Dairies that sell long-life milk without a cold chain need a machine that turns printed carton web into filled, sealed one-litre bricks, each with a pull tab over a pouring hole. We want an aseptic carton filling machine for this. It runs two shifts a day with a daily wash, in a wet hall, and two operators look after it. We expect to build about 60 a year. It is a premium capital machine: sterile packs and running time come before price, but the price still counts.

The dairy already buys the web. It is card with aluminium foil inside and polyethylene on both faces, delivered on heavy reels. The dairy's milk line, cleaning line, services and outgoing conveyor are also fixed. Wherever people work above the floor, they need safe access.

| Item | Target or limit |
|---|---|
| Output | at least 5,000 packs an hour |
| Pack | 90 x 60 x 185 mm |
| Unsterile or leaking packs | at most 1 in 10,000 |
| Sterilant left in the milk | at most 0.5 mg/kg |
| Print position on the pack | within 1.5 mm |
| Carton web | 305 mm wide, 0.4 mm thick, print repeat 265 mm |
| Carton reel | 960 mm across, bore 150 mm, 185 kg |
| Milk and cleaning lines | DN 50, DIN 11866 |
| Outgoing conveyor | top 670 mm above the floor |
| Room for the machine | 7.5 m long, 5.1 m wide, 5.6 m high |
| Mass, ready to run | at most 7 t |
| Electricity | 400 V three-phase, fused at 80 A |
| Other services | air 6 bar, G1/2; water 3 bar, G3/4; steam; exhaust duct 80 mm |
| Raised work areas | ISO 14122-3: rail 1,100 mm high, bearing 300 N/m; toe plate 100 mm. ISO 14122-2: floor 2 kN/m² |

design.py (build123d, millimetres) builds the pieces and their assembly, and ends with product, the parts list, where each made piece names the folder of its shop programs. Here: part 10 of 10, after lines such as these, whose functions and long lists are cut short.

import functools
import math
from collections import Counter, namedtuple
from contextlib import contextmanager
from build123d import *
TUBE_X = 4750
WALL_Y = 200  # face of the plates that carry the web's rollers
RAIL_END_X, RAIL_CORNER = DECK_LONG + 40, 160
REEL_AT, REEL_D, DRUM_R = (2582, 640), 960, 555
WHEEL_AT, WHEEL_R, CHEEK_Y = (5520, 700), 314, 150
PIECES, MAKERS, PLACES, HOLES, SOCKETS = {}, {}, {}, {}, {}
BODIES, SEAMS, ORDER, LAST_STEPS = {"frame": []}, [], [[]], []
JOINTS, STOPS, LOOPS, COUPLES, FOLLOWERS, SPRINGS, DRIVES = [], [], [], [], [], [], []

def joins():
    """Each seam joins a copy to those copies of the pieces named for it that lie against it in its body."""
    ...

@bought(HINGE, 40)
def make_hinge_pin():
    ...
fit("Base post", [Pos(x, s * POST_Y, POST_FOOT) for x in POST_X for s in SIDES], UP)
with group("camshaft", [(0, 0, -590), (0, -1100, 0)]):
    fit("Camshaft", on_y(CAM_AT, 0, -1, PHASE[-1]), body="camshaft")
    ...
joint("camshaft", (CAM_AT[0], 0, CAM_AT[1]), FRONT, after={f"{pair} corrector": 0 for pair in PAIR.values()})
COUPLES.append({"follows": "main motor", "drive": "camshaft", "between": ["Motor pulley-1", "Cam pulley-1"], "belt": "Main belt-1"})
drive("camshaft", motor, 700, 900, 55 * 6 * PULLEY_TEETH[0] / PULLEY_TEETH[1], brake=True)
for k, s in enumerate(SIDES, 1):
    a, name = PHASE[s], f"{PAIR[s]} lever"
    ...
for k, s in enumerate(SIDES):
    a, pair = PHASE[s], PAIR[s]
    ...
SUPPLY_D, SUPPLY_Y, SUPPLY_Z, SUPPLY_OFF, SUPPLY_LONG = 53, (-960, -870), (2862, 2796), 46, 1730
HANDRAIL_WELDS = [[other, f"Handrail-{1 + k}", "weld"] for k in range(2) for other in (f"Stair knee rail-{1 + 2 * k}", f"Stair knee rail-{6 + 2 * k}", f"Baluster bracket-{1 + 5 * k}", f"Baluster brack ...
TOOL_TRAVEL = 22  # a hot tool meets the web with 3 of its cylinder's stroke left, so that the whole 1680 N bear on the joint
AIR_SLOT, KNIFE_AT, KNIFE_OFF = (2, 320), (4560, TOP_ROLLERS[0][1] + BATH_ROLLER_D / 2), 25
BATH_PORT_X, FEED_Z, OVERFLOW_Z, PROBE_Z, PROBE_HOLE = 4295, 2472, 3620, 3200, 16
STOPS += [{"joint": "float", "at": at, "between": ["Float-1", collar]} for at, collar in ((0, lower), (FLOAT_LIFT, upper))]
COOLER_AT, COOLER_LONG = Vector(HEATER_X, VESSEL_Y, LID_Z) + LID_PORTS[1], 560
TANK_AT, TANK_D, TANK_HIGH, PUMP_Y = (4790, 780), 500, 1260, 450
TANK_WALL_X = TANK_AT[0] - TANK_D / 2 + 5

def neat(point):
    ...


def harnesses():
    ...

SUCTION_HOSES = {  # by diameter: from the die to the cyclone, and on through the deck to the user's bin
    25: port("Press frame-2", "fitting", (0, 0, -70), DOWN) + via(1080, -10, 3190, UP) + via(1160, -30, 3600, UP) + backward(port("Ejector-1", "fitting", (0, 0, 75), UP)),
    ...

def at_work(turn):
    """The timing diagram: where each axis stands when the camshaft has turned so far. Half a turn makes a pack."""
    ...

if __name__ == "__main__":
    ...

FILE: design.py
    # Supplies: 400 V three-phase, 80 A, at the isolator; 230 V from the 12.5 kVA transformer, earthed and behind 30 mA breakers, for the small heaters, the cooler and the generator;
    # 24 V 30 A, fused branch by branch, for controller, boxes, valves, sensors and drum motors; air 6 bar; water 3 bar; oil 90 bar from the pack.
    # Each motor, heater, valve, sensor, stop button and interlock has its drive or input and its cable in a lay() or signal() above.
    product = {
        "name": "Aseptic carton filling machine",
        "yearly": 60,
        "pieces": PIECES,
        "bodies": BODIES,
        "joins": joins() + HANDRAIL_WELDS,
        "joints": JOINTS,
        "stops": STOPS,
        "loops": LOOPS,
        "couples": COUPLES,
        "followers": FOLLOWERS,
        "springs": SPRINGS,
        "drives": DRIVES,
        "tolerances": {"together": [["Sealing jaw", "Jaw sector"], ["Cutting jaw", "Jaw sector"]]},
        "cables": [{"d": d, "finish": "grey rubber", "through": [["frame", neat(stop.at), neat(stop.way)] for stop in route]} for d, route in SUCTION_HOSES.items()],
        "harnesses": harnesses(),
        "order": ORDER[0] + LAST_STEPS,
        "tools": [
            {"on": "Reel mandrel-1", "at": (REEL_AT[0], 0, REEL_AT[1]), "payload_kg": 200},
            {"on": "Wheel star-1", "at": (WHEEL_AT[0] - 230, 0, WHEEL_AT[1]), "payload_kg": 3},
            *({"on": f"Inductor-{k}", "at": neat(at.position), "payload_kg": 5} for k, at in enumerate(PLACES["Inductor"], 1)),
        ],
        "show": [
            *({"move": at_work(turn), "seconds": 1 / 15, "steady": True} for turn in range(10, 721, 10)),
            {"move": {"front folder door": 80, "tab door 1": 60}, "seconds": 1.2},
        ],
        "fills": [{"in": "Bath trough-1", "of": "water", "litres": 220}, {"in": "Water jacket-1", "of": "water", "litres": 40}, {"in": "Side jacket-1", "of": "water", "litres": 7}],
        "spec": {
            "grams": 5900000,  # an estimate, with the bath filled
            "size": [6693, 4575, 5085],
            "volts": 400,
            "watts": 42500,
            "hot": {"Head heater-1": 190, "Head heater-2": 190, "Bar heater-1": 200, **{f"Ear heater-{k}": 400 for k in range(1, 7)}, "Immersion heater-1": 95, "Air heater-1": 360},
            "mates": [["Panel box-1", "22 hole"], ["Water filter-1", "G3/4"], ["Air unit-1", "G1/2"]],
            "flows": [
                {"of": "milk", "bar": 2, "in": (RAIL_END_X + SUPPLY_OFF, SUPPLY_Y[0] + 20, SUPPLY_Z[0]), "out": (TUBE_X, 0, 1800), "bore": 30},
                {"of": "air", "bar": 0.5, "in": neat(COOLER_AT + (0, 0, COOLER_LONG + 20)), "out": (KNIFE_AT[0], 0, KNIFE_AT[1] + KNIFE_OFF), "bore": 20},
                {"of": "hydrogen peroxide", "bar": 0.1, "in": (BATH_PORT_X, WALL_Y + 20, OVERFLOW_Z), "out": (TANK_WALL_X - 20, TANK_AT[1], OVERFLOW_Z), "bore": 20},
            ],
            "work": [
                {"drive": "front knife", "by": "fluid", "out": "front knife", "travel": 12, "newtons": 1200, "rated": 1500},
                {"drive": "splicer", "by": "fluid", "out": "splicer", "travel": TOOL_TRAVEL, "newtons": 1400, "rated": 1680},
            ],
        },
    }
